Visit note: automatic carton erector for a packaging-machinery dealer

The dealer sells to packing firms and web-shop warehouses where people still fold and tape boxes by hand. He wants a guarded machine that takes flat carton blanks from a stack, opens them, shuts the bottom flaps, tapes the bottom and hands over an open-topped box. He expects to place 60 a year. It should be middle-priced: these firms compare it with a year's wages, not with a packing line.

What it has to handle:
- Cartons from 280 x 150 x 150 to 600 x 400 x 500 mm (length, width, height), up to 1 kg each.
- At least 10 cartons a minute, over two shifts.
- A stack at least 700 mm deep, weighing up to 1500 N, loaded by one person.
- Tape 55 mm wide on 76 mm cores, laid along the middle of the bottom.
- A change of size by hand, without tools, inside ten minutes.

Where it stands:
- Dry indoor halls full of cardboard dust, with people walking past on all sides.
- Floor space 3.1 x 2.4 m, height 1.75 m, because it goes under existing shelving.
- No more than 600 kg, so that a pallet truck can place it.
- Single-phase 220 V, 50 Hz, 2500 W at most; shop air at 0.6 MPa.
- Boxes leave on to a filling table 550 mm high. Floors are uneven.

Nobody may reach moving parts from where they stand or load. The dealer's inspector works to ISO 13857 for reach and ISO 13855 for stopping distance.

Our side: we have the usual machine builder's shop for sheet, welding, machining, printing, coating and wiring. Regular suppliers do castings, mouldings, extrusions, gears, springs and circuit boards, and we can buy any catalogue drive, pneumatic or safety part.

## Design

## What the carton range does to the blank

A blank is length plus width wide, so 430 to 1000 mm, and height plus width high, so 300 to 900 mm. Its bottom flaps hang half the carton's width, 75 to 200 mm. I keep the carton's bottom at one level, 555 mm, so that folders and tape head never move in height. The blank's lower edge then stands at 355 to 480 mm and its top edge at 780 to 1255 mm. The magazine therefore needs 125 mm of height setting, and whatever holds the blanks' tops needs 475 mm. Ten a minute leaves 6 s per carton.

## Carrying a blank from the stack to the lane

The path is an L: out of the magazine along Y, then out of the cell along X. A gantry would need strokes of about 500 by 540 mm. Its beam must clear a carton whose top edge is at 1255 mm, so the tool would hang on a post some 600 mm long, and its rails would run in dust. A bought six-axis robot lifts its own weight with joints that this flat path doesn't need.

I choose three level joints: shoulder, elbow and wrist. Gravity then loads bearings, not motors. The farthest wrist point, for a carton 280 mm square, lies 973 mm from the shoulder. Links of 525 and 470 mm reach 995 mm.

The shoulder's hardest move is the last step to the stack, 8 degrees in 0.2 s. The elbow's is the push between the belts, 49 degrees in 0.5 s. Moving masses are estimates: upper arm 10 kg, forearm 7, tool and carton 4.

- Shoulder: inertia at most about 10 kg m² x 13.9 rad/s² = 139 N m. A 750 W servo through 100:1 gives 0.7 x 2.39 x 100 = 167 N m.
- Elbow: about 2 kg m² x 13.7 rad/s² = 27 N m, against 71 N m from 400 W and 80:1. Peak speed is 196 degrees a second, against 225.
- Wrist: a few N m, against 21 N m from 200 W and 50:1.

The outstretched arm tilts the shoulder's cross-roller bearing with about 125 N m, to be checked against the chosen unit. The upper arm is weakest at its 86 mm elbow bore, where 38 of its 124 mm width remain, 32 mm thick: 35 N m gives about 5 MPa. Stiffness, not strength, sets these sections. Both links are milled from 6061 block; patterns for castings don't pay at 60 a year.

## Opening the carton about its own crease

Four suction cups hold the long panel and two on a wing hold the short one. The wing must turn about the crease, which lies in the cardboard. A 10 mm hinge pin kept 3 mm behind the board would sit 8 mm off the crease, and a quarter turn would pull the wing's cups 8 x 1.41 = 11 mm off their places on the panel. So the wing has arc tracks of 30 mm radius centred on the crease, running on bronze bushes behind the board. An air cylinder turns it.

## Folding four flaps in turn

The two minor flaps are folded by stainless paddles on aluminium hubs with 6002 bearings. A 32 mm bore at 0.6 MPa pushes 482 N. A stroke of 100 mm gives a quarter turn on a lever of 100/1.414 = 70.7 mm, and at least 20 N m. Motors would fold no better between two fixed ends. The rear folder slides 330 mm on two rods; carton lengths differ by 320.

A tongue then holds the minor flaps up while the major flaps close beneath it. The major folders ride on the belt rails, so they follow the carton's width. They work outside the cell, so their air is cut to 0.15 MPa: 120 N x 78/94 = 100 N at the paddle's edge at most.

## Keeping the tape on the middle

With one fixed rail, the tape head would have to shift 125 mm. Instead both side belts close evenly on a fixed centre line, driven by two right-and-left-hand screws joined by a chain. Each rail slides on two 20 mm rods in double-length bushes, which bear its tilt. A 120 W gear motor gives 11 N m / 0.0475 m = 230 N of belt pull at 0.35 m/s.

The carton works the tape head itself. It presses two linked, sprung roller arms down, and its tail releases the knife. The knife lands on rubber rings, which are a wearing part. At the main pivots acetal bushes run dry on hardened pins.

## A stack that feeds by its own weight

A driven magazine needs a motor and control. A 25 degree slope with a heavy back plate needs neither; a one-way damper keeps the plate from running away. The slope must be proved with dusty board. The jack carries the stack and about 95 kg of magazine: 1500 + 930 = 2430 N, on a thrust bearing. Two profile rails take the overhang.

## Steel, sheet and sixty a year

The frame is welded S235 tube, 50 x 50 x 5. Skins are 2 mm DC01, laser-cut and bent, with no press tools. Welding pulls posts out of line, so the magazine's rails sit on pads milled after welding, and the lift's far side has slots. Edges that hands meet are broken 0.3 mm. Round parts are turned from bar. Reducers, servos, cylinders, screws, belts and safety devices are bought.

## People on every side

The upper doors and the loading gate have guard locks; the cabinet's doors have a cam lock. The exit has a fixed guard, shields that follow the belts, and a light curtain muted only where a carton breaks it. The tool stays 170 mm from the beams unless a carton covers it, so ISO 13855 allows 170/2000 = 85 ms from a broken beam to the arm's standstill. The curtain itself takes 10 ms, which leaves 75 ms for relay, controller and arm. A broken beam must also open the dump valve and brake the belts at once. In the model the folders' air and the belts' supply still go only when the servos lose their torque, 0.5 s later, so the front minor folder can go on moving less than 100 mm behind the beams. Before release the relay's instant contacts must work the dump valve and have the belts braked.

## Leads, hoses and building order

The elbow's and wrist's servo leads run inside the arm, with loops at shoulder and elbow. Hoses to sliding units are coiled. Drivers, PLC and 24 V supply sit on one plate behind the lower doors.

The frame is welded and coated first. Then come the electrical plate, minor folders, arm, lift and exit guard, outfeed, tape head, magazine, and last the screen and doors. Folders, arm, outfeed and tape head are built on the bench. The tape roll hangs outside its box for changing.

## Check against the brief

None of the changes called for below is in the model yet: it still has the set screws in the two clamps and the light curtain in its old place, and it lacks the cabinet's filter and the added guards.

- Carton range: met. Belts set 150 to 400 mm, guides 430 to 1000, lift 475. At either stop of the lift the hold-down clears the carton by only 1 mm, so warped board is to be tried there.
- Carton of 1 kg: met in torque at all three joints; the shoulder bearing's tilting load is still to be checked.
- Ten a minute: to be tested. The arm's planned cycle is 4.0 s. The longest carton's tail needs 1160 mm at 0.35 m/s to clear the major folders, plus two paddle moves of 0.3 s: 3.9 s. Wear over two shifts is to be tested too.
- Stack of 700 mm and 1500 N: the depth is met, 788 mm. The last 30 mm aren't pressed, so it is topped up before that. The load isn't shown: width rods, gussets and rail blocks are to be worked out under it. One person loads bundles through the gate while the pusher is held; that is to be tried with the largest blanks.
- Tape: width and core are met; 55 mm tape is seated on the centre line, and leaf springs on the 76 mm mandrel grip its core. Laying and cutting are to be tested.
- Size change without tools: missed. Wheels and star knobs do most of it, but a hex key is needed to move the left blank finger below about 925 mm of blank width, and the blank switch below about 634. How those two clamps can be held on their bar by a screw that a hand tightens is still to be worked out. The ten minutes are to be tested.
- Space: to be checked; it is 2.76 x 2.13 x 1.52 m without the guards still to be added and the curtain's new place.
- Mass: to be checked; the pieces add up to about 540 kg without the guards still to be added, and it must be weighed with them.
- Power: met; 1350 W of servos, 240 of belts and 120 of 24 V supply make 1710 W, which leaves 790 W for losses. Air: met at 0.6 MPa.
- Table at 550 mm: met; the tape box's top is at 549, and the feet raise it the few millimetres that a box needs to slide on to the table. Their M20 x 160 studs also level it on an uneven floor.
- Cardboard dust: missed in the cabinet, whose fan and air slots have no filter. One must be added, and the cooling worked out with it.
- Reach to ISO 13857: missed. The cell's top, the magazine's mouth, the flaps' way below the exit and the space under the exit skirts stay open. Belts, major folders and tape head work outside the cell and can be touched; only the folders' force is limited. Before release all this must be guarded on the machine itself, under 1.75 m and within the 0.34 m of length and 60 kg still free.
- Stopping to ISO 13855: missed. The stops of arm, folders and belts are to be measured, and the front minor folder moves less than 100 mm behind the beams. Before release the curtain must move past the belts' end, since the belt rails would cut its lower beams anywhere nearer. Its distance is to be worked out from the measured stops of folders, belts and arm, and its muting must last as long as a carton waits there.
- Middle price: not costed; parts and hours at 60 a year must be added up before release and set against a year's wages.

design.py (build123d, millimetres) builds the pieces and their assembly, and ends with product, the parts list, where each made piece names the folder of its shop programs. Its other words: bodies: what moves as one, the first standing still; joins: how the copies of a body hold; joints: a tree, each at 0 in the pose drawn; stops: copies that meet at the end of a range; loops: pins that close a linkage; couples: gears, screws, belts and cables; springs: their two ends; cables: drawn only; order: each copy with the way it comes from, and how far; show: about six seconds of the product at work; carries: the load of its use; yearly: how many are made in a year; spec: the ratings, loads, sizes and flows of such a product; drives: what moves each axis; tools: tool points with their payload. Part 1 of 7:

FILE: design.py
"""Automatic carton erector: a three-axis servo arm opens flat blanks, four air folders close them, side belts carry them over a tape head.

X runs to the outfeed, Y from the doors to the magazine, Z up from the floor.
"""
import math
from functools import cache

from build123d import *


# ---------------------------------------------------------------- sizes: frame
TUBE, TUBE_WALL, TUBE_R = 50, 5, 7.5
POST_X, FRONT_Y, REAR_Y = 681, 310, 1075
POST_OUT, POST_IN = POST_X + TUBE / 2, POST_X - TUBE / 2
FRONT_FACE, REAR_FACE = FRONT_Y - TUBE / 2, REAR_Y + TUBE / 2
BAY_FRONT, BAY_REAR = FRONT_Y + TUBE / 2, REAR_Y - TUBE / 2
STUB_X, TABLE_RAIL_X, FOLDER_RAIL_X = -476, -428, 350
FRAME_BOTTOM, TABLE_TOP, POST_TOP = 165, 604, 1340
LOW_RAIL_Z, LOW_RAIL_TOP = FRAME_BOTTOM + TUBE / 2, FRAME_BOTTOM + TUBE
GUARD_POST, GUARD_POST_WALL, POST_PLATE_T = 25, 2, 8
VENT, BOSS_D, BOSS_THREAD = 4, 18, 18  # threaded bosses, welded through the tubes
FOOT_X, FOOT_D, FOOT_STUD, FOOT_NUT_Z = 672, 105, 20, 68
FOOT_PLATE_L, FOOT_PLATE_T = 80, 12

# ---------------------------------------------------------------- sizes: skin and doors
SKIN, PANE = 2, 6
EDGE_BREAK, FINGER_D = 0.3, 12  # on the cut edges of pieces too large to tumble, and of a sheet's openings that a finger enters
CELL_HALF, CELL_BOTTOM, SILL, CELL_TOP = POST_OUT + SKIN, 153, 624, 1345
HINGE_X, PILLAR_CORNER_X, PILLAR_RETURN_Y, PILLAR_RIM = 487, 519, 306, 25
PORT_D, PORT_Y, PORT_Z, PORT_HOLES = 128, 140, 397, (104, 120)
DOOR_GAP, DOOR_RIM = 2, 15
DOOR_W = HINGE_X - 1 - DOOR_GAP
LOW_DOOR_Z, PANE_Z = (190, 590), (SILL + 2, CELL_TOP)
GRIP_X, GRIP_Z, GRIP_W, GRIP_H = 69, 985, 38, 142
HINGE_W, HINGE_H, HINGE_T, HINGE_OFF, HINGE_PITCH = 50, 44, 3, 4.5, (28, 24)
LOW_HINGE_Z, PANE_HINGE_Z, DOOR_OPEN = (259, 522), (689, 1279), (105, 188)
LOCK_X, LOCK_Z, LOCK_D, LOCK_CAM = -43, 234, 18, 43
CATCH, STRIKER, STRIKER_PITCH = (138, 25, 20), (60, 6, 17), 40
GUARD_Y, GUARD_SCREW_Z, PANEL_SCREW_Z = (322, REAR_FACE - GUARD_POST / 2), (680, 980, 1280), (260, 500)
WAY_D, WAY_X, WAY_Z = 60, (-400, 400), 350  # cable ways in the cabinet's back wall
FAN, FAN_T, FAN_PITCH, FAN_Y = 120, 25, 105, 150
SIDE_DECK_WAY, SKIRT_TOP, CATCH_WAY = (-520, 440), 340, (30, 24)

# ---------------------------------------------------------------- sizes: arm
SHOULDER = (-498, 620)
UPPER_L, UPPER_ANGLE, FORE_L, FORE_ANGLE, TOOL_ANGLE = 525, -48, 470, 34, 20
SHOULDER_PLATE, SHOULDER_BOLT_Y = (-700, -408, 74, 20), 58  # from x, to x, half width, thickness
# Strain wave units by size: flange, its height, body, length, bolt circle, bolt, output, output circle, output bolt; then the counts of both bolts
REDUCER = {32: (138, 24, 113, 62, 125, 6, 80, 55, 10), 25: (107, 16, 86, 52, 96, 5, 62, 42, 8), 17: (79, 14, 63, 45, 71, 4, 48, 27, 5)}
BOLTS = {32: (12, 8), 25: (8, 8), 17: (6, 6)}
RATIO = {32: 100, 25: 80, 17: 50}
# Servos by reducer size: frame, length, pilot, bolt circle, bolt, shaft, shaft length (80 and 60 frame faces)
SERVO = {32: (80, 118, 70, 90, 5, 19, 35), 25: (60, 96, 50, 70, 4, 14, 30), 17: (60, 150, 50, 70, 4, 14, 30)}
ADAPTER = {32: SHOULDER_PLATE[3], 25: 18, 17: 82}  # from the reducer's face to the motor's
DOWEL, DOWEL_IN = {32: (6, 34, 16), 25: (6, 25.5, 16), 17: (5, 19, 35)}, 8  # in each output flange: size, radius, length
TOOL_DOWEL_SEAT = DOWEL[17][0] - 0.03  # reamed in the wrist spacer; the dowel (h8) is a press fit there, and slips into the H7 holes of flange and tool head
SET_Z, SET_WAY, KEY_WAY = -8, {32: -1, 25: 1}, 8  # the wave generators' set screws, and the holes that a key reaches them by
COUPLING, COUPLING_Z, INPUT_SHAFT = 32, (-64, -22), (10, 34)  # the wrist's unit has an input shaft in bearings of its own
SEAL_BORE, SEAL_CORD, SEAL_GROOVE, PLUG, PLUG_WAY = {32: 73, 25: 53}, 1.5, (2, 1.15), 8, 6.8  # O-rings and a screw plug shut the grease in; a groove's width and depth
ZERO_PIN, ZERO_R = 7, {32: 78, 25: 76, 17: 56}  # a loose pin in these holes finds each joint's datum again
SERVO_FLANGE, PILOT_H, RECESS, WRIST_MOTOR_TURN = 8, 3, 2, 60
SHOULDER_Z = TABLE_TOP + SKIN + SHOULDER_PLATE[3]
UPPER_Z, UPPER_H, UPPER_R, UPPER_WALL = SHOULDER_Z + REDUCER[32][3] - RECESS, 102, 62, 12
UPPER_END_H, UPPER_STEP_X, UPPER_RISE, UPPER_FLOORS = 32, 410, 26, ((170, 16), (398, 34))
UPPER_TOP = UPPER_Z + UPPER_H
FORE_H, FORE_R, FORE_POCKET, FORE_FLOOR = 42, (36, 48), (92, 400, 50), 6
FORE_TOP = UPPER_TOP + REDUCER[25][1] - REDUCER[25][3] + RECESS
FORE_Z = FORE_TOP - FORE_H
WRIST_Z = FORE_TOP + REDUCER[17][1] - REDUCER[17][3]
CABLE_WAY, ARM_WAY, UPPER_WAYS, FORE_WAYS = 28, 36, (125, 320), (170, 350)  # their bushes pass an M17 plug beside the other leads
UPPER_COVER_X, FORE_COVER_X = (20, 210, 390), (115, 375)
EJECTOR_BAR, EJECTOR_BAR_Z, EJECTOR_BAR_ANGLE, EJECTOR_X, STEM_D = (250, 30, 20), 659, 10, 108, 20

# ---------------------------------------------------------------- sizes: swing hubs, cylinders, tool
HUB, HUB_L, HUB_BORE, HUB_SCREWS = 44, 60, 26, (16, (22, 44))
AXLE_D, SLEEVE_D, SLEEVE_L, BEARING_D, BEARING_W = 15, 18, 24, 32, 9  # bearing 6002
BEARING_SEAT = BEARING_D - 0.02  # N7, a press fit in aluminium
SHORT_SLEEVE_D, SHORT_SLEEVE_L, END_FLOAT = 20, 20, 0.2  # an axle ends so far inside the stack that its screws clamp
STROKE, RAM_L, EYE_W, PIN_D = 100, 270, 15, 10  # round cylinder, 32 bore
FLOW_X, HOSE_X, FLOW_H = (33, 188), (46, 175), 38  # its flow controls and their hose sockets stand out sideways, along the plate that carries it
LEVER_L, LEVER_T, LEVER_CIRCLE = STROKE / math.sqrt(2), 10, 44
HEAD_T, HEAD_TOP, SPACER_D, SPIGOT = 10, 703, 56, (16, 3)
HEAD_Z = HEAD_TOP - HEAD_T
CUP_PLANE, CUP_STROKE, CUP_D, CUP_X, CUP_Z, CUP_STEM = 70, 10, 50, (100, 205), (618, 670), 10  # a blank lies in that plane once the bellows have given by their stroke
FRAME_T, FRAME_Y, FRAME_Z, WING_X, WING_Z, MAIN_X = 4, 22, 603, (-250, 8), (594, 690), (47, 235)
WING_ROW, WING_HOLE, WING_CUP_X = (22, 7, 5), (-110, 646), -55  # pitch, count and size of the setting holes; a spare hole for a cup
CREASE, KNUCKLE_R, KNUCKLE_SCREW_X, EAR_Z, EAR_W, FACE_CLEAR = 35, 41, (-13, -25), 597, 24, 3  # all metal stays so far behind the blank
# The wing turns about the crease itself: an arc track in each knuckle runs on the bushes of two axles, which stand behind the blank
TRACK_R, TRACK_PLAY, TRACK_OVER, WING_AXLE_ANGLES, WING_AXLE_L = 30, 0.1, 1.5, (206, 244), HEAD_Z - EAR_Z + FRAME_T
WING_LEVER_ANGLE, WING_BUSH = 245, (12, 18, 1, 10)  # bush: body, flange, its thickness, length
TOOL_VALVE = (150, 24, 45)

# ---------------------------------------------------------------- sizes: folders
LANE, FOLD_Z, GAP = 690, 555, 280  # centre line and bottom of the carton; the width that is set
GAP_RANGE = (150, 400)
REAR_PIVOT, FRONT_PIVOT = (330, 305), (642, 522)
PADDLE_T, REAR_KINK, REAR_SHOE, FRONT_REACH, FLARE = 5, 150, (45, -35), 235, (25, 9)  # a flare's length and depth
PADDLE_NOTCH = (55, 22)  # in the front paddle's tip, over the rear folder's flow control
CHEEK_T, CHEEK_HALF, TIE = 10, HUB_L / 2 + SLEEVE_L, 30
TONGUE_X, TONGUE_TOP, TONGUE_TIE, TIE_PITCH = (680, 900, 1300), FOLD_Z + 2, (700, 522), 36
FOLDER_ROD_Y, FOLDER_RANGE, FOLDER_BLOCK, FOLDER_BLOCK_X = 95, (-330, 0), (30, 51, 40), (285, 160)
ROD_SUPPORT, ROD_SUPPORT_H, ROD_SUPPORT_PITCH = (20, 60, 10, 30, 51), 31, 42  # SK20: thickness, foot's width and height, upright's width and height
FOLDER_ROD_Z = LOW_RAIL_TOP + ROD_SUPPORT_H
MAJOR_OUT, MAJOR_Z, MAJOR_LEVER, MAJOR_X, MAJOR_REACH, MAJOR_FACE, MAJOR_T = 23, 530, 78, (885, 1340), 92, 19, 3
MAJOR_D, MAJOR_FLAT, MAJOR_KEY, MAJOR_SCREW_X = 22, 8, 6, (60, 180)
PLOUGH_T, FLAP_GUIDE_Z, FLAP_GUIDE_X, FLAP_GUIDE_IN = 10, 495, (710, 808, 832), 3
PLOUGH_Z, PLOUGH_X, PLOUGH_IN = 400, (1010, 1180, 1240), 68

# ---------------------------------------------------------------- sizes: outfeed
SUPPORT_T, SUPPORT_Y, SUPPORT_END, SUPPORT_TOP, SUPPORT_LOW = 6, 280, 1405, 570, (156, 320)
SUPPORT_HALF, SUPPORT_RIM, SUPPORT_BOLT_Y, SUPPORT_BOLT_Z = LANE - SUPPORT_Y, 35, 312, (245, 385, 525)
GAP_SCREWS, GAP_RODS = ((888, 275), (1347, 358)), ((962, 290), (1272, 347))
SCREW_D, SCREW_LEAD, JOURNAL, ROD_D = 20, 4, 15, 20  # Tr20 x 4
NUT_D, NUT_L, NUT_FLANGE, FLANGE_PITCH, COLLAR_W = 30, 38, 10, 43, 14
# Linear bush LMHC20LUU, of double length: it bears the tilt of the rail or guide that it carries
BUSH_D, BUSH_L, BUSH_FLANGE, BUSH_FLANGE_D, BUSH_FLATS, BUSH_HOLES, BUSH_SINK = 32, 80, 8, 54, 38, (36, 24), (9, 5)
BUSH_END, BUSH_WAY = (BUSH_L - BUSH_FLANGE) / 2, BUSH_D + 1  # how far it stands out each side of its flange, and the hole that it passes
BLOCK_PITCH, BLOCK_T, BLOCK_H = 54, 8, 18  # two-bolt flange bearing, 15 bore
SPROCKET_ROOT, CHAIN_H, CHAIN_W, CHAIN_Y = 48, 8, 12, 292  # 06B, 18 teeth
TENSIONER_X, TENSIONER_D, TENSIONER_SLOTS = 1066, 24, ((288, 322), (344, 376))
SPARE_HOLE = (778, 292)
RAIL_X, RAIL_Z, RAIL_T, RAIL_OUT, RAIL_LIP = (710, 2028), (554, 692), 3, 120, 12
RAIL_HOLES = [(x, z) for x in (760, 814) for z in (614, 676)]
RAIL_MID = sum(RAIL_Z) / 2
RAIL_IN = RAIL_Z[1] - RAIL_Z[0] - 2 * RAIL_T
PULLEY_D, PULLEY_X, PULLEY_OUT, PULLEY_L, BELT_T, BELT_W = 90, (760, 1956), 50, 84, 5, 75
PULLEY_HUB, PULLEY_HUB_D, PULLEY_SET_Z, TAKE_UP, KEY_W, KEY_DEPTH = 36, 36, 11, (-6, 10), 5, 2.3
YOKE_T, YOKE_X, YOKE_LIP, TAKE_UP_Z = 4, (-16, 58), 38, 50  # from the idler's axis
YOKE_PLAY, SLOT_SLEEVE = 2, (8.2, 12, 6)  # the yoke lies on the rail's lower flange and stays so far under the upper one, in whose slot a sleeve guides it
YOKE_H, IDLER_L, IDLER_Z = RAIL_IN - YOKE_PLAY, PULLEY_L - YOKE_PLAY, RAIL_MID - YOKE_PLAY / 2
FILLER_X, FILLER_Y, FILLER_NOSE = (-67, -44, -27), (-43, -23), 3  # the nip filler's back, shoulder and nose, from the idler's axis
FILLER_SCREW_X, FILLER_SCREW_Y = {-1: (-59, -44), 1: (-44,)}, -31  # by the yoke's leg; the one that is bent first is the shorter, to clear the punch
CROWN, CROWN_L = 1, 26  # both ends of a pulley taper, so that the belt keeps its height
STAY, STAY_X, WEAR_T, WEAR_X = 16, (828, 1330, 1851), 8, (812, 1880)
STAY_OUT = BELT_T + WEAR_T + STAY / 2
GEARMOTOR, GEARMOTOR_OFFSET, GEARMOTOR_CIRCLE, GEARHEAD_L = 90, 18, 104, 62
CARRIER_T, CARRIER_X, CARRIER_TOP, CARRIER_SCREW_X, CARRIER_SCREW_Z = 10, (842, 1378), 578, (900, 1040, 1180, 1320), 569
BRACKET_T, BRACKET_X, BRACKET_SCREW_Z = 15, (867.5, 1357.5), (535, 470)
END_SCREW_Z = (350, 440, 530)
NEAR_BOX, FAR_BOX, BOX_X, FAR_BOX_OUT = (68, 26, 20), (68, 45, 37), 754, 90

# ---------------------------------------------------------------- sizes: tape head (55 wide tape, 76 core)
TAPE_BOX_X, TAPE_BOX_Z, TAPE_BOX_HALF, TAPE_BOX_EAR, TAPE_BOX_T = (SUPPORT_END + SUPPORT_T, 1936), (379, 549), 61, 38, 3
TAPE_WINDOW, TAPE_HANGERS, TAPE_HOLES = (1499, 1585, 408, 510), ((1474, 524), (1881, 524)), ((1488, 478), (1851, 478))
BED = ((1375, 520), (1450, 546), (1470, 546))  # the underside of the ramp that leads the shut flaps on to the tape box
END_DIP, END_DIP_HALF, EXIT_DIP = 526, 350, 540  # the end plate and the tape box's end wall stay under the flaps
TAPER_HALF, TAPER_T, TAPER_X, TAPER_Z = 46, 6, (1460, 1930), (384, 545)
TAPER_FORK = ((1492, 520, 5), (1511, 520, 5), (1524, 482, 40), (1564, 450, 8), (1552, 436, 8), (1518, 468, 3), (1500, 430, 3), (1492, 430, 3))  # the near plate's forked opening: corners and their radii
TAPER_EYE, TAPER_WAY = (25, (1538, 506)), (1500, 1600, 456, 525)  # its round opening; the far plate's way in for threading the tape
TAPER_PIN, WIPER_PIN, ARM_W, ARM_T, ARM_HALF, PIVOT_WASHER = 10, 6, 66, 3, 12, (5.3, 25, 1.5)
PIN_SEAT = WIPER_PIN - 0.03  # reamed; the dowels are a press fit
WIPER_PIVOTS, WIPER_L, WIPER_REST, WIPER_SWING = ((1529, 440), (1890, 440)), 165, 10, 67
WIPER_CRANKS, WIPER_TAIL_R, LINK_T, LINK_Y = (-40, 35), 7, 4, 41.5  # the rear crank is the shorter, so that both rollers sink under the carton together
WIPER_D, WIPER_W, ARM_PIN_L, KNIFE_PIN_L, LINK_PIN_L = 36, 58, 65, 75, 80
TAPE_KEEPER, KEEPER_D = (115, -5.5), 12  # a free roller behind which the tape's end stands up to the front roller
# The knife and its guard share a pivot; their x runs along the arm and their y to its underside
KNIFE_PIVOT, KNIFE_REST, KNIFE_SWING, KNIFE_W, KNIFE_TAIL, KNIFE_STOP_X = (1607, 450), 36, 21, 75, 50, 62
KNIFE_WEB, KNIFE_FACE, KNIFE_SHOE, BLADE_W, BLADE_Y = 30, 135, (160, -13), 65, 12
KNIFE_WEB_X, KNIFE_GIVE, KNIFE_BUFFER_PITCH = 54, 2.5, 18  # the web lands on a buffer: the web's root, the degrees that the buffer may give, and the pitch of its rings
HOOD_T, HOOD_W, HOOD_FACE, HOOD_TOP, HOOD_SHOE, HOOD_PIN, SHOE_R = 2, 80, 142, -21, (190, 8), (0, 20), 6
SPRING_POSTS, SPRING_D, SPRING_Y, SPRING_WIRE = ((1750, 394), (1765, 470)), 12, 12, 1.6
SPRING_COILS, SPRING_FREE = (44, 55, 58), (104, 108, 112)  # wipers, knife, guard
WIPER_COIL, WIPER_TENSION = (15, 1.8), 15  # the wipers' spring has the longest stroke: its size and wire, and the newtons wound into it
TAPER_SPACER_D, ARM_RING_D, HOOK_GROOVE, RING_PLAY = 12, 16, (8.2, 2.5), 0.3
PIVOT_SEAT, LINK_SEAT, BUSH_GRIP, BUSH_PLAY, KNIFE_RING_D = 14, 9, 0.05, 0.2, 18  # acetal bushes are pressed into these seats at every pivot
GUIDE_ROLLERS, GUIDE_ROLLER_D, CLUTCH = ((1498, 371), (1578, 377)), 30, (14, 22)
MANDREL, MANDREL_D, MANDREL_FLANGE, MANDREL_L, MANDREL_POCKET = (1715, 212), 76, 88, 80, (44, 24)
MANDREL_SEAT, BRAKE_WASHER, BRAKE_SPRING = 23, (10.5, 50, 2), (16, 2, 5, 27.5, 20)  # the spring's size, wire, coils, free and fitted length
CORE_SLOT, CORE_FLOOR, CORE_LEAF, CORE_CREST, CORE_LEAF_Z = 16, 34, (14, 0.3, 1.5), 40, (76, 66, 47, 27)  # leaf: width, thickness, bend radius; its end, foot, crest and tip
ROLL_ARM_W, ROLL_ARM_T, ROLL_ARM_Z, ROLL_GUIDE = 52, 6, (400, 424), (331, 136, 10, 5)  # guide rod: height, length, size, tilt

# ---------------------------------------------------------------- sizes: lift, hold-down and blank gate
LIFT_RAIL_Z, LIFT_RAIL_L, LIFT_RAIL_H, LIFT_PITCH, LIFT_H, LIFT_BLOCK_Z = 680, 580, 17.5, 60, 30, 1100  # size 20 profile rail
LIFT_HOLES, LIFT_THREAD, LIFT_RANGE = (32, 36), 6, (-365, 110)  # block HGH20CA: four threads M5 x 6
OVER_T, OVER_X, OVER_TOP, OVER_ROOT, OVER_TIP, OVER_RIM = 4, (648, 716, 1109), 1170, 1058, 1121, 32
OVER_Y = (BAY_FRONT + LIFT_H, BAY_REAR - LIFT_H)
CROSS_X, CROSS_W, CROSS_H, CROSS_IN, CROSS_FLOAT = (782, 873, 960), 30, 15, 22, 2.5
HOLD_X, HOLD_W, HOLD_T, HOLD_PITCH = (714, 1090), 120, 5, 70
EYE_AT, EYE_D, EYE_CIRCLE = (733, 1124), 45, 34
LIFT_SCREW, LIFT_TOP_Z, LIFT_TOP_T, LIFT_PLATE_T = (595, 410), 1272, 10, 6
LIFT_NUT_Z = LIFT_TOP_Z - LIFT_RANGE[1] - NUT_L
BAR, BAR_X, BAR_Z, BAR_SCREW_X, RISER_T = 30, (-464, 664), 1218, (575, 645), 10
BAR_Y = OVER_Y[1] - OVER_T + BAR / 2
CLAMP_W, CLAMP_HALF, CLAMP_X, FINGER_X, FINGER_T, FINGER_L = 25, 27, (-322, -31, 465), (-322, 465), 3, 85
FINGER_SCREW_Y = -21  # from the middle of the bar
MOUTH = 1030  # the face of the first blank

# ---------------------------------------------------------------- sizes: magazine (u up the slope, n square to it)
SLOPE, DECK_Z = 25, 415
MAG_W, MAG_H, MAG_WALL, MAG_R, MAG_TOP, MAG_U = 40, 60, 5, 7.5, -40, (117, 1135)
MAG_MID = MAG_TOP - MAG_H / 2
MAG_RAIL_X = (-483, 235, 626)
FIXED_X, GUIDE_X, BLANK_RANGE = 603, 145, (430, 1000)
GUIDE_T, GUIDE_H, LEDGE, LIP, GUIDE_L, LUG_T = 4, 100, 38, 12, 1100, 6
WIDTH_SCREW, WIDTH_RODS = (845, -62), ((200, -80), (900, -80))
STAY_U, STAY_T = (250, 950), 10
PUSH_X, PUSH_PITCH, PUSH_ROD, PUSH_N, PUSH_U = 343, 108, 16, -56, 725
SLIDER, SLIDER_HOLES, SLIDER_OFF, SLIDER_U = (50, 85, 38), (36, 60), 19, 194  # SCS16LUU
PUSH_POST_W, PUSH_POST_T, BRAKE_U, BRAKE_L = 80, 8, 140, 25
BUFFER, PARK_CATCH, ROD_PLAY = (32, 16), (60, 28, 14), 0.2  # a rod is screwed at one end, and slides in its holes at the other
DAMPER, DAMPER_AT, DAMPER_PITCH, PINION_D, PINION_W = (47, 11), (251, 85), 56, 30, 6  # a rotary damper on the pusher's foot; its pinion of module 1 runs on a rack
RACK_U, RACK_W, RACK_H, RACK_SCREW_U = (90, 970), 14, 8, (170, 430, 690, 950)  # rack and pinion leave room for the pusher's rods to sag
BACK_X, BACK_Z, BACK_T = (33, 650), (948, 1167), 5
BACK_HOLE, BACK_FIRST, BACK_PITCH, BACK_GROUP = 12, (114, 976), (49, 54), 204
GUSSET_T, GUSSET_OFF, GUSSET_Z, FLAP_RANGE = 8, 35, (240, 540), (-60, 65)
MAG_GUIDE_OFF, MAG_GUIDE_Z, MAG_GUIDE_L, MAG_GUIDE_END, MAG_BLOCK_Z = 7, 197, 390, 45, (300, 480)  # two size 20 profile rails on the rear posts
PAD_W, PAD_T, GUSSET_FACED = 25, 8, 1  # the rails' pads, and what the mill takes off a gusset's flange after welding
GUSSET_Y = REAR_FACE + PAD_T + LIFT_H
JACK, JACK_LUG_Z, JACK_LUG_W, JACK_LUG_T, JACK_WHEEL_H = (480, 1286), 350, 70, 10, 30  # the screw that lifts the magazine
JACK_TOP = JACK_LUG_Z - NUT_FLANGE + NUT_L + FLAP_RANGE[1]
# Thrust ball bearing 51202: the magazine's weight stands on it, and the flange bearing under the jack arm guides the screw and keeps it from rising
THRUST, THRUST_BORE, THRUST_WASHER, THRUST_TRACK = (32, 12), JOURNAL + 0.1, 3.5, (21, 27)
JACK_WAY = (17, 24)  # holes in the jack arm: the upper clears the journal, the lower the flange bearing's ring
GUARD_TOP, REAR_GUARD_X, REAR_GUARD_SCREW_Z, SIDE_GUARD_SCREW_U = 1280, -490, (640, 940, 1240), ((300, 480), (680, 1000))
WALL_T, WALL_GAP, WALL_END_U, GUARD_WASHER = 8, 10, 1160, (5.3, 15, 1.2)  # the magazine's two polycarbonate walls
RIB_T, RIB_W, RIB_N, RIB_SCREW_N, RIB_BOLTS, RIB_BOLT_X = 12, (100, 25), (-92, 400), (-20, 180, 380), (58, 20), -454  # a clear rib stiffens the left wall's rear edge
FORK, FORK_Z, FORK_PITCH = (44, 36, 10), (800, 1180), 28
SHIELD_T, SHIELD_X, SHIELD_Y, SHIELD_Z, SHIELD_SCREW_Z = 3, (657, 704), (1160, 1330), (440, 610, 1214), (680, 920, 1160)  # from the right rear post to the gate
GATE_POST, GATE_POST_WALL, GATE_POST_R, GATE_POST_Y, GATE_POST_Z = 40, 4, 6, (1355, 1985), (400, 745)  # front and rear
GATE_GAP, GATE_N, GATE_OPEN, GATE_HINGE_Z, GATE_LOCK_Z = 3, -60, 180, (850, 1210), 1000
GATE_LOCK, GATE_LOCK_PITCH, GATE_KNOB, GATE_KNOB_Y = (88, 18, 25), 72, (32, 22), 1440

# ---------------------------------------------------------------- sizes: screen box and electrics
NECK, NECK_X, NECK_TOP = 80, (532, 722), 1382
NECK_Y, NECK_Z = BAY_REAR + NECK / 2, NECK_TOP - NECK / 2
SCREEN_X, SCREEN_Z, SCREEN_SEAM, SCREEN_DEPTH, SCREEN_BACK_T = (609, 909), (1218, 1517), 1281, 110, 3
SCREEN_Y = NECK_Y + NECK / 2 + SCREEN_BACK_T
SCREEN_MID, SCREEN_FACE = sum(SCREEN_X) / 2, SCREEN_Y + SCREEN_DEPTH
TOUCH, TOUCH_CUT, TOUCH_Z = (220, 166), (192, 138), 1410  # 7 inch panel
BUTTON_D, BUTTON_Z, BUTTON_PITCH = 22, 1275, 50
STRIP_AT = (884, 1246)
PLATE_HALF, PLATE_Z, PLATE_T, PLATE_OFF = 330, (205, 575), 4, 12
PLATE_Y = FRONT_FACE - PLATE_OFF - PLATE_T
DRIVER, DRIVER_X, DRIVER_Z = (55, 150, 160), (-270, -200, -130), 470
DIN_X, DIN_Z = (-80, 300), (480, 280)  # top-hat rail 35 x 7.5
# On the rails: rail, x, width, depth, height
DIN_UNITS = {"PLC": (0, -5, 130, 83, 90), "Safety relay": (0, 85, 23, 114, 99), "Power supply": (0, 135, 50, 114, 125), "Contactor": (0, 200, 45, 86, 77),
             "Breaker": (0, 255, 36, 72, 82), "Terminal row": (1, 20, 150, 46, 48), "Belt starter": (1, 170, 72, 110, 100)}
BOARD, BOARD_HOLES, BOARD_AT, BOARD_OFF = (110, 72), (102, 64), (-210, 285), 12
VALVES, VALVES_AT = (150, 45, 70), (-150, 340)
REAR_PANEL_X, ISOLATOR_AT, INLET_AT, REGULATOR_AT = (-700, -515), (-590, 500), (-618, 444), (-580, 310)
MAINS_BOX, MAINS_BOX_AT, MAINS_BOX_HOLES, MAINS_OUT = (120, 138, 90), (-585, 479), (104, 122), 6
STATION, STATION_AT, SECOND_CONTACTOR = (68, 68, 53), (1340, 1076), (1, 245)  # the stop button at the outfeed; a rail and a place on it
PAN_STUDS, DOOR_STUD, INLET_STUD, PLATE_EARTH = ((-370, 110), (370, 110), (110, 200)), (370, 225), (-565, 444), (280, 220)  # earth points

# ---------------------------------------------------------------- sizes: exit guard, lane shields and light curtain
EXIT_Y, EXIT_BOTTOM, EXIT_NOTCH = (PILLAR_RETURN_Y + 2, 1088), 560, (1045, 1299)  # the notch passes the screen's neck
EXIT_HALF, EXIT_TOP, EXIT_SLOT_PLAY = GAP_RANGE[1] / 2 + RAIL_LIP, 1265, 3  # the opening for the largest carton, and the room all round each overhead arm
EXIT_FIX_Y, EXIT_SCREW_Z, EXIT_PIN_Z, EXIT_PIN_L, EXIT_HOLE = (320, 1065), (590, 930, 1270), 1230, 12, 6.5
EXIT_SKIRT_HALF, EXIT_SKIRT_Z = LANE - BAY_FRONT - 3, 420  # a skirt on each side of the lane, between the support plates and over the folders' hoses
HEM_R, HEM_LEG = 2.5, 20  # the lane shields' top edges run in the guard's hem
LANE_SHIELD_X, LANE_SHIELD_W, LANE_SHIELD_TOP = CELL_HALF + 1, 106, 1336
LANE_FOOT, LANE_SCREW_X, LANE_SCREW_Y, LANE_TAB, LANE_TAB_PLAY = (745, 50), 733, (16, 38), (54, 88), 0.5  # the foot's corner; y counts from the shield's near edge
CURTAIN, CURTAIN_FIELD, CURTAIN_HALF = (18, 30, 730), 720, 245  # its housing, the height that it watches, its lenses from the lane's centre line
CURTAIN_X, CURTAIN_Z = CELL_HALF - PLATE_OFF, EXIT_BOTTOM + CURTAIN_FIELD / 2
CURTAIN_EAR, CURTAIN_EAR_AT, CURTAIN_SEAT = (20, 4), (42, 330), (7.8, 2)  # an ear's width and thickness, its screw behind the lenses and from the middle, its seat on a standoff
CURTAIN_SOCKET = (12, 20, 345)  # M12: size, end and height from the middle

# ---------------------------------------------------------------- metric screws: pitch, clearance hole, cap head, socket, nut
PITCH = {3: 0.5, 4: 0.7, 5: 0.8, 6: 1, 8: 1.25, 10: 1.5, 20: 2.5}
CLEAR = {3: 3.4, 4: 4.5, 5: 5.5, 6: 6.6, 8: 9, 10: 11}
CAP_HEAD = {3: 5.5, 4: 7, 5: 8.5, 6: 10, 8: 13, 10: 16}
BUTTON_HEAD = {3: 5.7, 4: 7.6, 5: 9.5, 6: 10.5, 8: 14}
SOCKET = {3: 2.5, 4: 3, 5: 4, 6: 5, 8: 6, 10: 8}
NUT = {4: (7, 3.2), 5: (8, 4.7), 8: (13, 6.8), 10: (16, 8.4), 20: (30, 18)}
CLINCH = {4: (5.4, 7.9, 2), 6: (8.7, 11, 4)}  # clinch nuts: hole, body, height
RIVET_NUT_D, RIVET_NUT_L = 7, 11  # M5, with a small head
STANDOFF_D = 7.1  # M5, clinched
CAP, BUTTON, SUNK, GRUB = "ISO4762", "ISO7380", "ISO10642", "ISO4026"

# ================================================================ places
X, Y, Z = Vector(1, 0, 0), Vector(0, 1, 0), Vector(0, 0, 1)
SIDES = (-1, 1)  # left and right; in the outfeed, near and far
HOME = Location()
AT = {}  # each piece's name: where its copies stand
SCREW = {}  # each screw's name: standard, size, length


def at(x, y, z, up=Z, along=None):
    """A place whose z points up and whose x points along."""
    return Location(Plane((x, y, z), x_dir=along or (Y if abs(Vector(up).X) > 0.9 else X), z_dir=up))


def polar(r, angle):
    return r * math.cos(math.radians(angle)), r * math.sin(math.radians(angle))


def ring(d, count, z, up=Z, start=0):
    return [at(*polar(d / 2, start + 360 * k / count), z, up) for k in range(count)]


def grid(dx, dy, z, up=Z):
    return [at(i * dx / 2, j * dy / 2, z, up) for i in SIDES for j in SIDES]


def on(frames, places):
    """The places, given in a frame's own coordinates, for each of the frames."""
    return [f * p for f in (frames if isinstance(frames, list) else [frames]) for p in places]


def point(frame, x=0, y=0, z=0):
    return (frame * Pos(x, y, z)).position


def way(frame, direction=Z):
    return point(frame, *direction) - frame.position


def screws(name, standard, d, length, places):
    SCREW[name], AT[name] = (standard, d, length), places


def behind(name, grip):
    """Where the nuts of those screws stand, behind so much metal."""
    return on(AT[name], [at(0, 0, -grip, -Z)])


def out(side, d=0):
    """The y that lies d outside the face of that side's belt."""
    return LANE + side * (GAP / 2 + d)


# ---- frame
AT["Left front post"], AT["Right front post"] = ([Pos(s * POST_X, FRONT_Y, FRAME_BOTTOM)] for s in SIDES)
AT["Left rear post"], AT["Right rear post"] = ([Pos(s * POST_X, REAR_Y, FRAME_BOTTOM)] for s in SIDES)
AT["Stub post"] = [Pos(STUB_X, REAR_Y, LOW_RAIL_TOP)]
AT["Long rail"] = [at(-POST_IN, y, z, X) for y, z in ((FRONT_Y, LOW_RAIL_Z), (REAR_Y, LOW_RAIL_Z), (FRONT_Y, SILL - SKIN - TUBE / 2))]
AT["Cross rail"], AT["Rod rail"] = ([at(x, BAY_FRONT, LOW_RAIL_Z, Y) for x in xs] for xs in ((POST_X, -POST_X), (FOLDER_RAIL_X, TABLE_RAIL_X)))
AT["Table rail"] = [at(x, BAY_FRONT, TABLE_TOP - TUBE / 2, Y) for x in (-POST_X, TABLE_RAIL_X)]
AT["Short rail"] = [at(-POST_IN, REAR_Y, TABLE_TOP - TUBE / 2, X)]
AT["Post plate"], AT["Guard post"] = [Pos(-POST_X, REAR_Y, TABLE_TOP)], [Pos(GUARD_POST / 2 - POST_OUT, GUARD_Y[1], TABLE_TOP + POST_PLATE_T)]
AT["Foot plate"] = [at(s * FOOT_X, y, FRAME_BOTTOM - FOOT_PLATE_T, Z, s * X) for s in SIDES for y in (FRONT_Y, REAR_Y)]
AT["Foot"] = [Pos(s * FOOT_X, y, 0) for s in SIDES for y in (FRONT_Y, REAR_Y)]
AT["Foot nut"] = on(AT["Foot"], [Pos(0, 0, FOOT_NUT_Z)])
AT["Post cap"] = [*(Pos(s * POST_X, FRONT_Y, POST_TOP) for s in SIDES), at(TABLE_RAIL_X + TUBE / 2 - SKIN, REAR_Y, TABLE_TOP - TUBE / 2, X),
                  at(JACK[0], JACK[1] + TUBE, LOW_RAIL_Z, Y)]
AT["Rail cap"] = [at(TABLE_RAIL_X, BAY_FRONT, TABLE_TOP - TUBE + 1, -Y)]
AT["Jack arm"] = [at(JACK[0], REAR_FACE, LOW_RAIL_Z, Y)]
AT["Guard post cap"] = on(AT["Guard post"], [Pos(0, 0, CELL_TOP - TABLE_TOP - POST_PLATE_T)])
AT["Screen neck"] = [at(NECK_X[0] + SKIN, NECK_Y, NECK_Z, X)]
AT["Neck cap"] = [at(x, NECK_Y, NECK_Z, X) for x in (NECK_X[0], NECK_X[1] - SKIN)]

# ---- skin and doors
for name in ("Left pillar", "Right pillar", "Cabinet pan", "Deck", "Side deck", "Left panel", "Rear panel", "End guard", "Floor pan", "Rear skirt"):
    AT[name] = [HOME]
AT["Cabinet wall"] = [Pos(s * (HINGE_X + 1 + SKIN / 2), 0, 0) for s in SIDES]
AT["Door stop"] = [Pos(0, DOOR_RIM, CELL_BOTTOM + SKIN)]
AT["Left lower door"], AT["Right lower door"] = ([Pos(s * (DOOR_GAP + DOOR_W / 2), 0, sum(LOW_DOOR_Z) / 2)] for s in SIDES)
AT["Door tab"] = [Pos(DOOR_GAP + SKIN, DOOR_RIM, sum(LOW_DOOR_Z) / 2)]
AT["Blue door"] = [at(s * DOOR_GAP, PANE / 2, 0, Z, s * X) for s in SIDES]
AT["Hinge leaf"] = AT["Door leaf"] = [at(s * HINGE_X, -HINGE_OFF, z, s * Z, s * X) for zs in (LOW_HINGE_Z, PANE_HINGE_Z) for s in SIDES for z in zs]
LEAF_HOLES = {s: [at(s * HINGE_PITCH[0] / 2, HINGE_OFF - HINGE_T, k * HINGE_PITCH[1] / 2, -Y) for k in SIDES] for s in SIDES}
screws("Hinge screw", SUNK, 4, 8, on(AT["Hinge leaf"], LEAF_HOLES[1]) + on(AT["Door leaf"][:4], LEAF_HOLES[-1]))
screws("Blue door screw", SUNK, 4, 16, on(AT["Door leaf"][4:], LEAF_HOLES[-1]))
AT["Blue door nut"] = behind("Blue door screw", HINGE_T + PANE)
AT["Lock barrel"] = AT["Lock plug"] = [at(LOCK_X, 0, LOCK_Z, -Y)]
AT["Lock nut"] = [at(LOCK_X, SKIN, LOCK_Z, Y)]
AT["Lock cam"] = [at(LOCK_X, DOOR_RIM + SKIN + 0.5, LOCK_Z, Y, -Z)]
screws("Lock screw", BUTTON, 4, 8, on(AT["Lock cam"], [Pos(0, 0, SKIN)]))
AT["Door striker"] = [Pos(s * (DOOR_GAP + 4 + STRIKER[0] / 2), PANE, PANE_Z[0] + 1) for s in SIDES]
screws("Striker screw", BUTTON, 4, 12, on(AT["Door striker"], [at(s * STRIKER_PITCH / 2, -PANE, STRIKER[2] / 2, -Y) for s in SIDES]))
AT["Door catch"] = [Pos(0, PANE + STRIKER[1] + CATCH[1] / 2, SILL)]
screws("Catch screw", BUTTON, 4, 20, on(AT["Door catch"], [Pos(s * 55, 3, CATCH[2] - 4) for s in SIDES]))
screws("Guard screw", BUTTON, 5, 16, [at(-POST_OUT - PANE, y, z, -X) for y in GUARD_Y for z in GUARD_SCREW_Z])
screws("Panel screw", BUTTON, 5, 8, [at(-CELL_HALF, y, z, -X) for y in (GUARD_Y[0], REAR_Y) for z in PANEL_SCREW_Z])

# ---- arm: each frame stands on its axis at floor level
UPPER = Pos(*SHOULDER) * Rot(0, 0, UPPER_ANGLE)
FORE = Pos(point(UPPER, UPPER_L)) * Rot(0, 0, FORE_ANGLE)
TOOL = Pos(point(FORE, FORE_L)) * Rot(0, 0, TOOL_ANGLE)
# A reducer's frame: on its input face, z toward its output
GEAR = {32: Pos(*SHOULDER, SHOULDER_Z), 25: UPPER * at(UPPER_L, 0, UPPER_TOP + REDUCER[25][1], -Z, -X), 17: FORE * at(FORE_L, 0, FORE_TOP + REDUCER[17][1], -Z, -X)}
JOINT = {32: "Shoulder", 25: "Elbow", 17: "Wrist"}
for size, name in JOINT.items():
    motor = GEAR[size] * Pos(0, 0, -ADAPTER[size]) * Rot(0, 0, {32: 180, 25: 0, 17: -WRIST_MOTOR_TURN}[size])
    AT[f"{name} reducer"] = [GEAR[size]]
    AT[f"{name} flexspline"] = [GEAR[size] * Rot(0, 0, UPPER_ANGLE if size == 32 else 0)]
    AT[f"{name} servo"] = AT[f"{name} rotor"] = [motor]
    AT[f"{name} wave generator"] = [motor * Pos(0, 0, ADAPTER[size])]
    screws(f"{name} servo screw", CAP, SERVO[size][4], 16, on(motor, ring(SERVO[size][3], 4, -SERVO_FLANGE, -Z, 45)))
AT["Shoulder plate"] = [Pos(*SHOULDER, TABLE_TOP + SKIN)]
screws("Shoulder bolt", CAP, 10, 35, [Pos(x, SHOULDER[1] + s * SHOULDER_BOLT_Y, SHOULDER_Z) for x in (-POST_X, TABLE_RAIL_X) for s in SIDES])
AT["Threaded boss"] = behind("Shoulder bolt", SHOULDER_Z - TABLE_TOP)
screws("Shoulder reducer screw", CAP, 6, 35, on(GEAR[32], ring(REDUCER[32][4], BOLTS[32][0], REDUCER[32][1], start=15)))
AT["Upper arm"], AT["Upper arm cover"] = [UPPER * Pos(0, 0, UPPER_Z)], [UPPER * Pos(0, 0, UPPER_TOP)]
screws("Upper arm screw", CAP, 10, 25, on(AT["Shoulder flexspline"], ring(REDUCER[32][7], BOLTS[32][1], UPPER_Z + UPPER_FLOORS[0][1] - SHOULDER_Z)))
screws("Upper cover screw", BUTTON, 4, 10, on(AT["Upper arm cover"], [Pos(x, s * (UPPER_R - UPPER_WALL / 2), SKIN) for x in UPPER_COVER_X for s in SIDES]))
AT["Elbow adapter"], AT["Wrist bell"] = [GEAR[25]], [GEAR[17]]
screws("Wave set screw", GRUB, 4, 6, [AT[f"{JOINT[size]} wave generator"][0] * at(0, s * (SERVO[size][5] / 2 + 6), SET_Z, s * Y) for size, s in SET_WAY.items()])
AT["Wrist coupling"] = AT["Wrist wave generator"]
for size in SEAL_BORE:
    AT[f"{JOINT[size]} seal"] = on(GEAR[size], [Pos(0, 0, z) for z in (-SEAL_GROOVE[1] / 2, SEAL_GROOVE[1] / 2 - ADAPTER[size])])
screws("Grease plug", GRUB, PLUG, 8, [f * at(0, r + 0.5, SET_Z, Y) for f, r in ((GEAR[32], SHOULDER_PLATE[2]), (GEAR[25], REDUCER[25][0] / 2))])
screws("Elbow reducer screw", CAP, 5, 40, on(GEAR[25], ring(REDUCER[25][4], BOLTS[25][0], 5 - ADAPTER[25], -Z, 22.5)))
AT["Forearm"], AT["Forearm cover"] = [FORE * Pos(0, 0, FORE_Z)], [FORE * Pos(0, 0, FORE_Z - SKIN)]
screws("Forearm screw", CAP, 8, 40, on(AT["Elbow flexspline"], ring(REDUCER[25][7], BOLTS[25][1], REDUCER[25][3] + 28)))
screws("Forearm cover screw", BUTTON, 4, 10, on(AT["Forearm cover"], [at(x, s * (FORE_POCKET[2] / 2 + 6), 0, -Z) for x in FORE_COVER_X for s in SIDES]))
screws("Wrist reducer screw", CAP, 4, 65, on(GEAR[17], ring(REDUCER[17][4], BOLTS[17][0], REDUCER[17][1] + FORE_H, start=30)))
AT["Ejector bar"] = [Pos(FORE.position) * Pos(0, 0, EJECTOR_BAR_Z) * Rot(0, 0, EJECTOR_BAR_ANGLE)]
AT["Ejector stem"] = on(AT["Ejector bar"], [Pos(0, 0, EJECTOR_BAR[2])])
AT["Ejector"] = on(AT["Ejector bar"], [at(s * EJECTOR_X, 0, EJECTOR_BAR[2], Z, -s * X) for s in SIDES])
screws("Ejector bar screw", CAP, 8, 60, on(AT["Ejector bar"], [at(0, 0, 9, -Z)]))

# ---- tool
AT["Wrist flexspline"] = [TOOL * at(0, 0, FORE_TOP + REDUCER[17][1], -Z, -X)]
DOWELS = {size: AT[f"{name} flexspline"][0] * Rot(0, 0, 180 / BOLTS[size][1]) * Pos(DOWEL[size][1], 0, REDUCER[size][3] - DOWEL_IN) for size, name in JOINT.items()}
AT["Output dowel"], AT["Tool dowel"] = [DOWELS[32], DOWELS[25]], [DOWELS[17]]
AT["Wrist spacer"], AT["Tool head"] = [TOOL * Pos(0, 0, HEAD_TOP)], [TOOL * Pos(0, 0, HEAD_Z)]
screws("Tool screw", CAP, 5, 40, on(TOOL, ring(REDUCER[17][7], BOLTS[17][1], HEAD_Z, -Z)))
AT["Main cup frame"] = AT["Wing plate"] = [TOOL]
screws("Cup frame screw", CAP, 6, 12, on(TOOL, [at(x, -2, HEAD_Z - FRAME_T, -Z) for x in (MAIN_X[0] + 15, MAIN_X[1] - 15)]))

AT["Suction cup"] = on(TOOL, [at(x, FRAME_Y + FRAME_T, z, Y) for x, z in (*((x, z) for z in CUP_Z for x in CUP_X), *((WING_CUP_X, z) for z in CUP_Z))])
AT["Cup nut"] = on(AT["Suction cup"], [at(0, 0, -FRAME_T, -Z)])
AT["Tool valve"] = [TOOL * Pos(sum(MAIN_X) / 2 + 5, 14, HEAD_TOP)]
screws("Tool valve screw", CAP, 4, 50, on(AT["Tool valve"], [Pos(s * 55, 0, TOOL_VALVE[2] - 4) for s in SIDES]))

WING = TOOL * Pos(CREASE, CUP_PLANE, HEAD_Z - SLEEVE_L)  # on the hinge, under the wing's lever
KNUCKLE_Z = (EAR_Z + WING_BUSH[2], HEAD_Z - SLEEVE_L)
AT["Wing knuckle"], AT["Wing lever"] = ([TOOL * Pos(0, 0, z)] for z in KNUCKLE_Z)
WING_AXLES = [Vector(CREASE, CUP_PLANE) + Vector(*polar(TRACK_R, a)) for a in WING_AXLE_ANGLES]
AT["Wing bush"] = on(TOOL, [at(p.X, p.Y, z, up) for z, up in ((EAR_Z, Z), (KNUCKLE_Z[1] + LEVER_T + WING_BUSH[2], -Z)) for p in WING_AXLES])
screws("Knuckle screw", BUTTON, 5, 12, on(TOOL, [at(x, FRAME_Y, z + LEVER_T / 2, -Y) for z in KNUCKLE_Z for x in KNUCKLE_SCREW_X]))
AT["Wing axle"] = on(TOOL, [at(p.X, p.Y, EAR_Z - FRAME_T, -Z) for p in WING_AXLES])

# ---- two swing units of one design: rear and front minor folder. Each frame lies on its hub's lever end; each swings 90 degrees clockwise
SWING = [at(x, LANE - HUB_L / 2, z, -Y) for x, z in (REAR_PIVOT, FRONT_PIVOT)]
LEVER_ANGLE = (-45, -90)
AT["Swing hub"] = SWING
AT["Folder axle"], AT["Hub spacer"] = (on(SWING, [Pos(0, 0, z - HUB_L)]) for z in (END_FLOAT - SLEEVE_L, BEARING_W))
AT["Swing lever"] = [f * Rot(0, 0, a) for f, a in zip(SWING, LEVER_ANGLE)]
screws("Lever screw", CAP, 5, 20, on(SWING, ring(LEVER_CIRCLE, 4, LEVER_T, start=45)))
screws("Paddle screw", BUTTON, 5, 16, on(SWING, [at(s * HUB_SCREWS[0], HUB / 2 + PADDLE_T, -z, Y) for s in SIDES for z in HUB_SCREWS[1]]))
AT["Rear paddle"], AT["Front paddle"] = SWING[:1], SWING[1:]
AT["Folder cheek"] = AT["Slide cheek"] = [Pos(0, LANE + s * (CHEEK_HALF + CHEEK_T / 2), 0) for s in SIDES]
TIES = ((POST_X + 5, LOW_RAIL_TOP + TIE / 2), (POST_OUT + TIE / 2, LOW_RAIL_Z), TONGUE_TIE, (sum(FOLDER_BLOCK_X) / 2, FOLDER_ROD_Z))
TIE_WAYS = (Z, X, X, Z)
AT["Cheek tie"] = [at(x, LANE - CHEEK_HALF, z, Y, along) for (x, z), along in zip(TIES, TIE_WAYS)]
screws("Cheek screw", BUTTON, 8, 25, [at(x, LANE + s * (CHEEK_HALF + CHEEK_T), z, s * Y) for spots in ((FRONT_PIVOT, *TIES[:3]), (REAR_PIVOT, TIES[3])) for s in SIDES for x, z in spots])
screws("Tie screw", BUTTON, 5, 35, on(AT["Cheek tie"][:3], [at(TIE / 2, 0, CHEEK_HALF + s * TIE_PITCH / 2, X) for s in SIDES]))
AT["Tongue"] = [Pos(0, LANE, 0)]
# the rear folder's carriage slides on two rods, to suit the carton's length
AT["Folder rod"] = [at(TABLE_RAIL_X - ROD_SUPPORT[0] / 2, LANE + s * FOLDER_ROD_Y, FOLDER_ROD_Z, X) for s in SIDES]
AT["Rod support"] = [Pos(x, LANE + s * FOLDER_ROD_Y, LOW_RAIL_TOP) for s in SIDES for x in (FOLDER_RAIL_X, TABLE_RAIL_X)]
screws("Rod support screw", CAP, 6, 16, on(AT["Rod support"], [Pos(0, s * ROD_SUPPORT_PITCH / 2, ROD_SUPPORT[2]) for s in SIDES]))
AT["Folder slide"] = [at(x, LANE + s * FOLDER_ROD_Y, FOLDER_ROD_Z, Z, s * X) for s in SIDES for x in FOLDER_BLOCK_X]
screws("Folder slide screw", BUTTON, 6, 20, on(AT["Folder slide"], [at(0, CHEEK_HALF - FOLDER_ROD_Y, s * 12, -Y) for s in SIDES]))
AT["Folder knob"] = on(AT["Folder slide"][::2], [Pos(0, 0, ROD_D / 2 + BRAKE_L)])

# ---- outfeed
AT["Near support plate"], AT["Far support plate"] = ([Pos(0, LANE, 0)] for s in SIDES)
screws("Support bolt", CAP, 10, 20, [at(POST_OUT + SUPPORT_T, LANE + s * (LANE - SUPPORT_BOLT_Y), z, X) for s in SIDES for z in SUPPORT_BOLT_Z])
AT["Threaded boss"] += behind("Support bolt", SUPPORT_T)
AT["End plate"] = AT["Near tape box side"] = AT["Far tape box side"] = [Pos(0, LANE, 0)]
screws("End plate screw", BUTTON, 6, 12, [at(SUPPORT_END - SUPPORT_T, LANE + s * (SUPPORT_HALF - 23), z, -X) for s in SIDES for z in END_SCREW_Z])
AT["Gap screw"] = [at(x, LANE, z, Y) for x, z in GAP_SCREWS]
AT["Gap rod"] = [at(x, SUPPORT_Y + SUPPORT_T, z, Y) for x, z in GAP_RODS]
screws("Gap rod screw", BUTTON, 8, 20, [at(x, LANE + s * SUPPORT_HALF, z, s * Y) for s in SIDES for x, z in GAP_RODS])
AT["Gap nut"] = [at(x, out(s, RAIL_OUT + CARRIER_T), z, s * Y, Z) for s in SIDES for x, z in GAP_SCREWS]
AT["Sprocket"] = [at(x, CHAIN_Y, z, Y, -Z) for x, z in GAP_SCREWS]
CHAIN_RUN = Vector(GAP_SCREWS[1][0] - GAP_SCREWS[0][0], 0, GAP_SCREWS[1][1] - GAP_SCREWS[0][1])
AT["Chain"] = [at(GAP_SCREWS[0][0], CHAIN_Y, GAP_SCREWS[0][1], Y, CHAIN_RUN)]
TENSIONER_Z = GAP_SCREWS[0][1] + ((TENSIONER_X - GAP_SCREWS[0][0]) * CHAIN_RUN.Z - (SPROCKET_ROOT - TENSIONER_D) / 2 * CHAIN_RUN.length) / CHAIN_RUN.X
AT["Chain tensioner"] = [at(TENSIONER_X, SUPPORT_Y + SUPPORT_T, TENSIONER_Z, Y)]
screws("Tensioner screw", BUTTON, 6, 20, [at(TENSIONER_X, SUPPORT_Y, TENSIONER_Z, -Y)])
GAP_IN, GAP_OUT = (GAP - GAP_RANGE[0]) / 2, (GAP_RANGE[1] - GAP) / 2
AT["Carrier"] = [Pos(0, out(s, RAIL_OUT + CARRIER_T / 2), 0) for s in SIDES]
AT["Cylinder bracket"], AT["Rail bracket"] = ([at(x, out(s, MAJOR_OUT), MAJOR_Z, Z, -s * X) for s in SIDES] for x in BRACKET_X)
screws("Bracket screw", CAP, 6, 25, [at(x, out(s, RAIL_OUT + CARRIER_T), z, s * Y) for s in SIDES for x in BRACKET_X for z in BRACKET_SCREW_Z])
AT["Near belt rail"], AT["Far belt rail"] = ([Pos(0, out(s), 0)] for s in SIDES)
screws("Rail screw", BUTTON, 6, 12, [at(x, out(s, RAIL_OUT - RAIL_T), CARRIER_SCREW_Z, -s * Y) for s in SIDES for x in CARRIER_SCREW_X])
AT["Belt motor"] = AT["Belt motor shaft"] = [at(PULLEY_X[0], out(s, PULLEY_OUT), RAIL_Z[0], Z, s * Y) for s in SIDES]
screws("Belt motor screw", CAP, 6, 70, on(AT["Belt motor"], on(Pos(GEARMOTOR_OFFSET, 0), ring(GEARMOTOR_CIRCLE, 4, -GEARHEAD_L, -Z, 45))))
AT["Drive pulley"] = on(AT["Belt motor"], [Pos(0, 0, RAIL_T + 2)])
PULLEY_TOP = [Pos(PULLEY_X[0], out(s, PULLEY_OUT), RAIL_MID + PULLEY_L / 2) for s in SIDES]
AT["Pulley stub"] = on(PULLEY_TOP, [Pos(0, 0, -BEARING_W)])
screws("Stub screw", BUTTON, 8, 16, on(PULLEY_TOP, [Pos(0, 0, SLEEVE_L + RAIL_T)]))
IDLER = [Pos(PULLEY_X[1], out(s, PULLEY_OUT), IDLER_Z + IDLER_L / 2) for s in SIDES]
AT["Idler pulley"] = IDLER
AT["Idler axle"], AT["Idler spacer"] = (on(IDLER, [Pos(0, 0, z - IDLER_L)]) for z in (END_FLOAT - SHORT_SLEEVE_L, BEARING_W))
AT["Idler yoke"] = AT["Nip filler"] = [at(PULLEY_X[1], out(s, PULLEY_OUT), IDLER_Z, s * Z) for s in SIDES]
screws("Filler screw", SUNK, 4, 12, on(AT["Idler yoke"], [at(x, FILLER_SCREW_Y, s * YOKE_H / 2, s * Z) for s in SIDES for x in FILLER_SCREW_X[s]]))
AT["Rail end"] = [at(RAIL_X[1] - YOKE_T / 2, out(s, PULLEY_OUT), RAIL_MID, Z, s * X) for s in SIDES]
AT["Slot sleeve"] = [Pos(PULLEY_X[1], out(s, PULLEY_OUT), IDLER_Z + YOKE_H / 2) for s in SIDES]
screws("Take-up screw", BUTTON, 6, 25, [at(RAIL_X[1], out(s, PULLEY_OUT), IDLER_Z + k * TAKE_UP_Z, X) for s in SIDES for k in SIDES])
screws("Idler screw", BUTTON, 8, 20, [at(PULLEY_X[1], out(s, PULLEY_OUT), z, k * Z) for s in SIDES for k, z in zip(SIDES, (RAIL_Z[0], IDLER_Z + YOKE_H / 2 + SLOT_SLEEVE[2]))])
AT["Side belt"] = [Pos(PULLEY_X[0], out(s, PULLEY_OUT), RAIL_MID) for s in SIDES]
AT["Belt stay"] = [at(x, out(s, STAY_OUT), RAIL_Z[0] + RAIL_T, Z, -s * Y) for s in SIDES for x in STAY_X]
screws("Belt stay screw", BUTTON, 6, 12, [at(x, out(s, STAY_OUT), z, k * Z) for s in SIDES for x in STAY_X for k, z in zip(SIDES, RAIL_Z)])
AT["Wear strip"] = [at(0, out(s, BELT_T), RAIL_MID, s * Y) for s in SIDES]
screws("Wear strip screw", SUNK, 6, 20, [at(x, out(s, BELT_T), RAIL_MID, -s * Y) for s in SIDES for x in STAY_X])
AT["Sensor junction box"] = [Pos(BOX_X, SUPPORT_Y + SUPPORT_RIM - NEAR_BOX[1] / 2, SUPPORT_TOP)]
AT["Motor junction box"] = [Pos(BOX_X, out(1, FAR_BOX_OUT), RAIL_Z[1])]
screws("Near box screw", CAP, 4, 20, on(AT["Sensor junction box"], [Pos(s * 26, 0, NEAR_BOX[2] - 4) for s in SIDES]))
screws("Far box screw", CAP, 4, 35, on(AT["Motor junction box"], [Pos(s * 26, 0, FAR_BOX[2] - 7) for s in SIDES]))
# major folders
MAJOR_LEVER_X = BRACKET_X[0] - BRACKET_T / 2 - SLEEVE_L
MAJOR_SEATS = [x - s * BRACKET_T / 2 - MAJOR_LEVER_X for s, x in zip(SIDES, BRACKET_X)]
MAJOR_FLAT_Z = (MAJOR_SEATS[0] + 6, MAJOR_SEATS[1] - 6)
AT["Major shaft"] = [at(MAJOR_LEVER_X, out(s, MAJOR_OUT), MAJOR_Z, X, Z) for s in SIDES]
AT["Major lever"] = [at(MAJOR_LEVER_X, out(s, MAJOR_OUT), MAJOR_Z, X, -Z) for s in SIDES]
AT["Axle washer"] = on(AT["Major lever"], [at(0, 0, 0, -Z)])
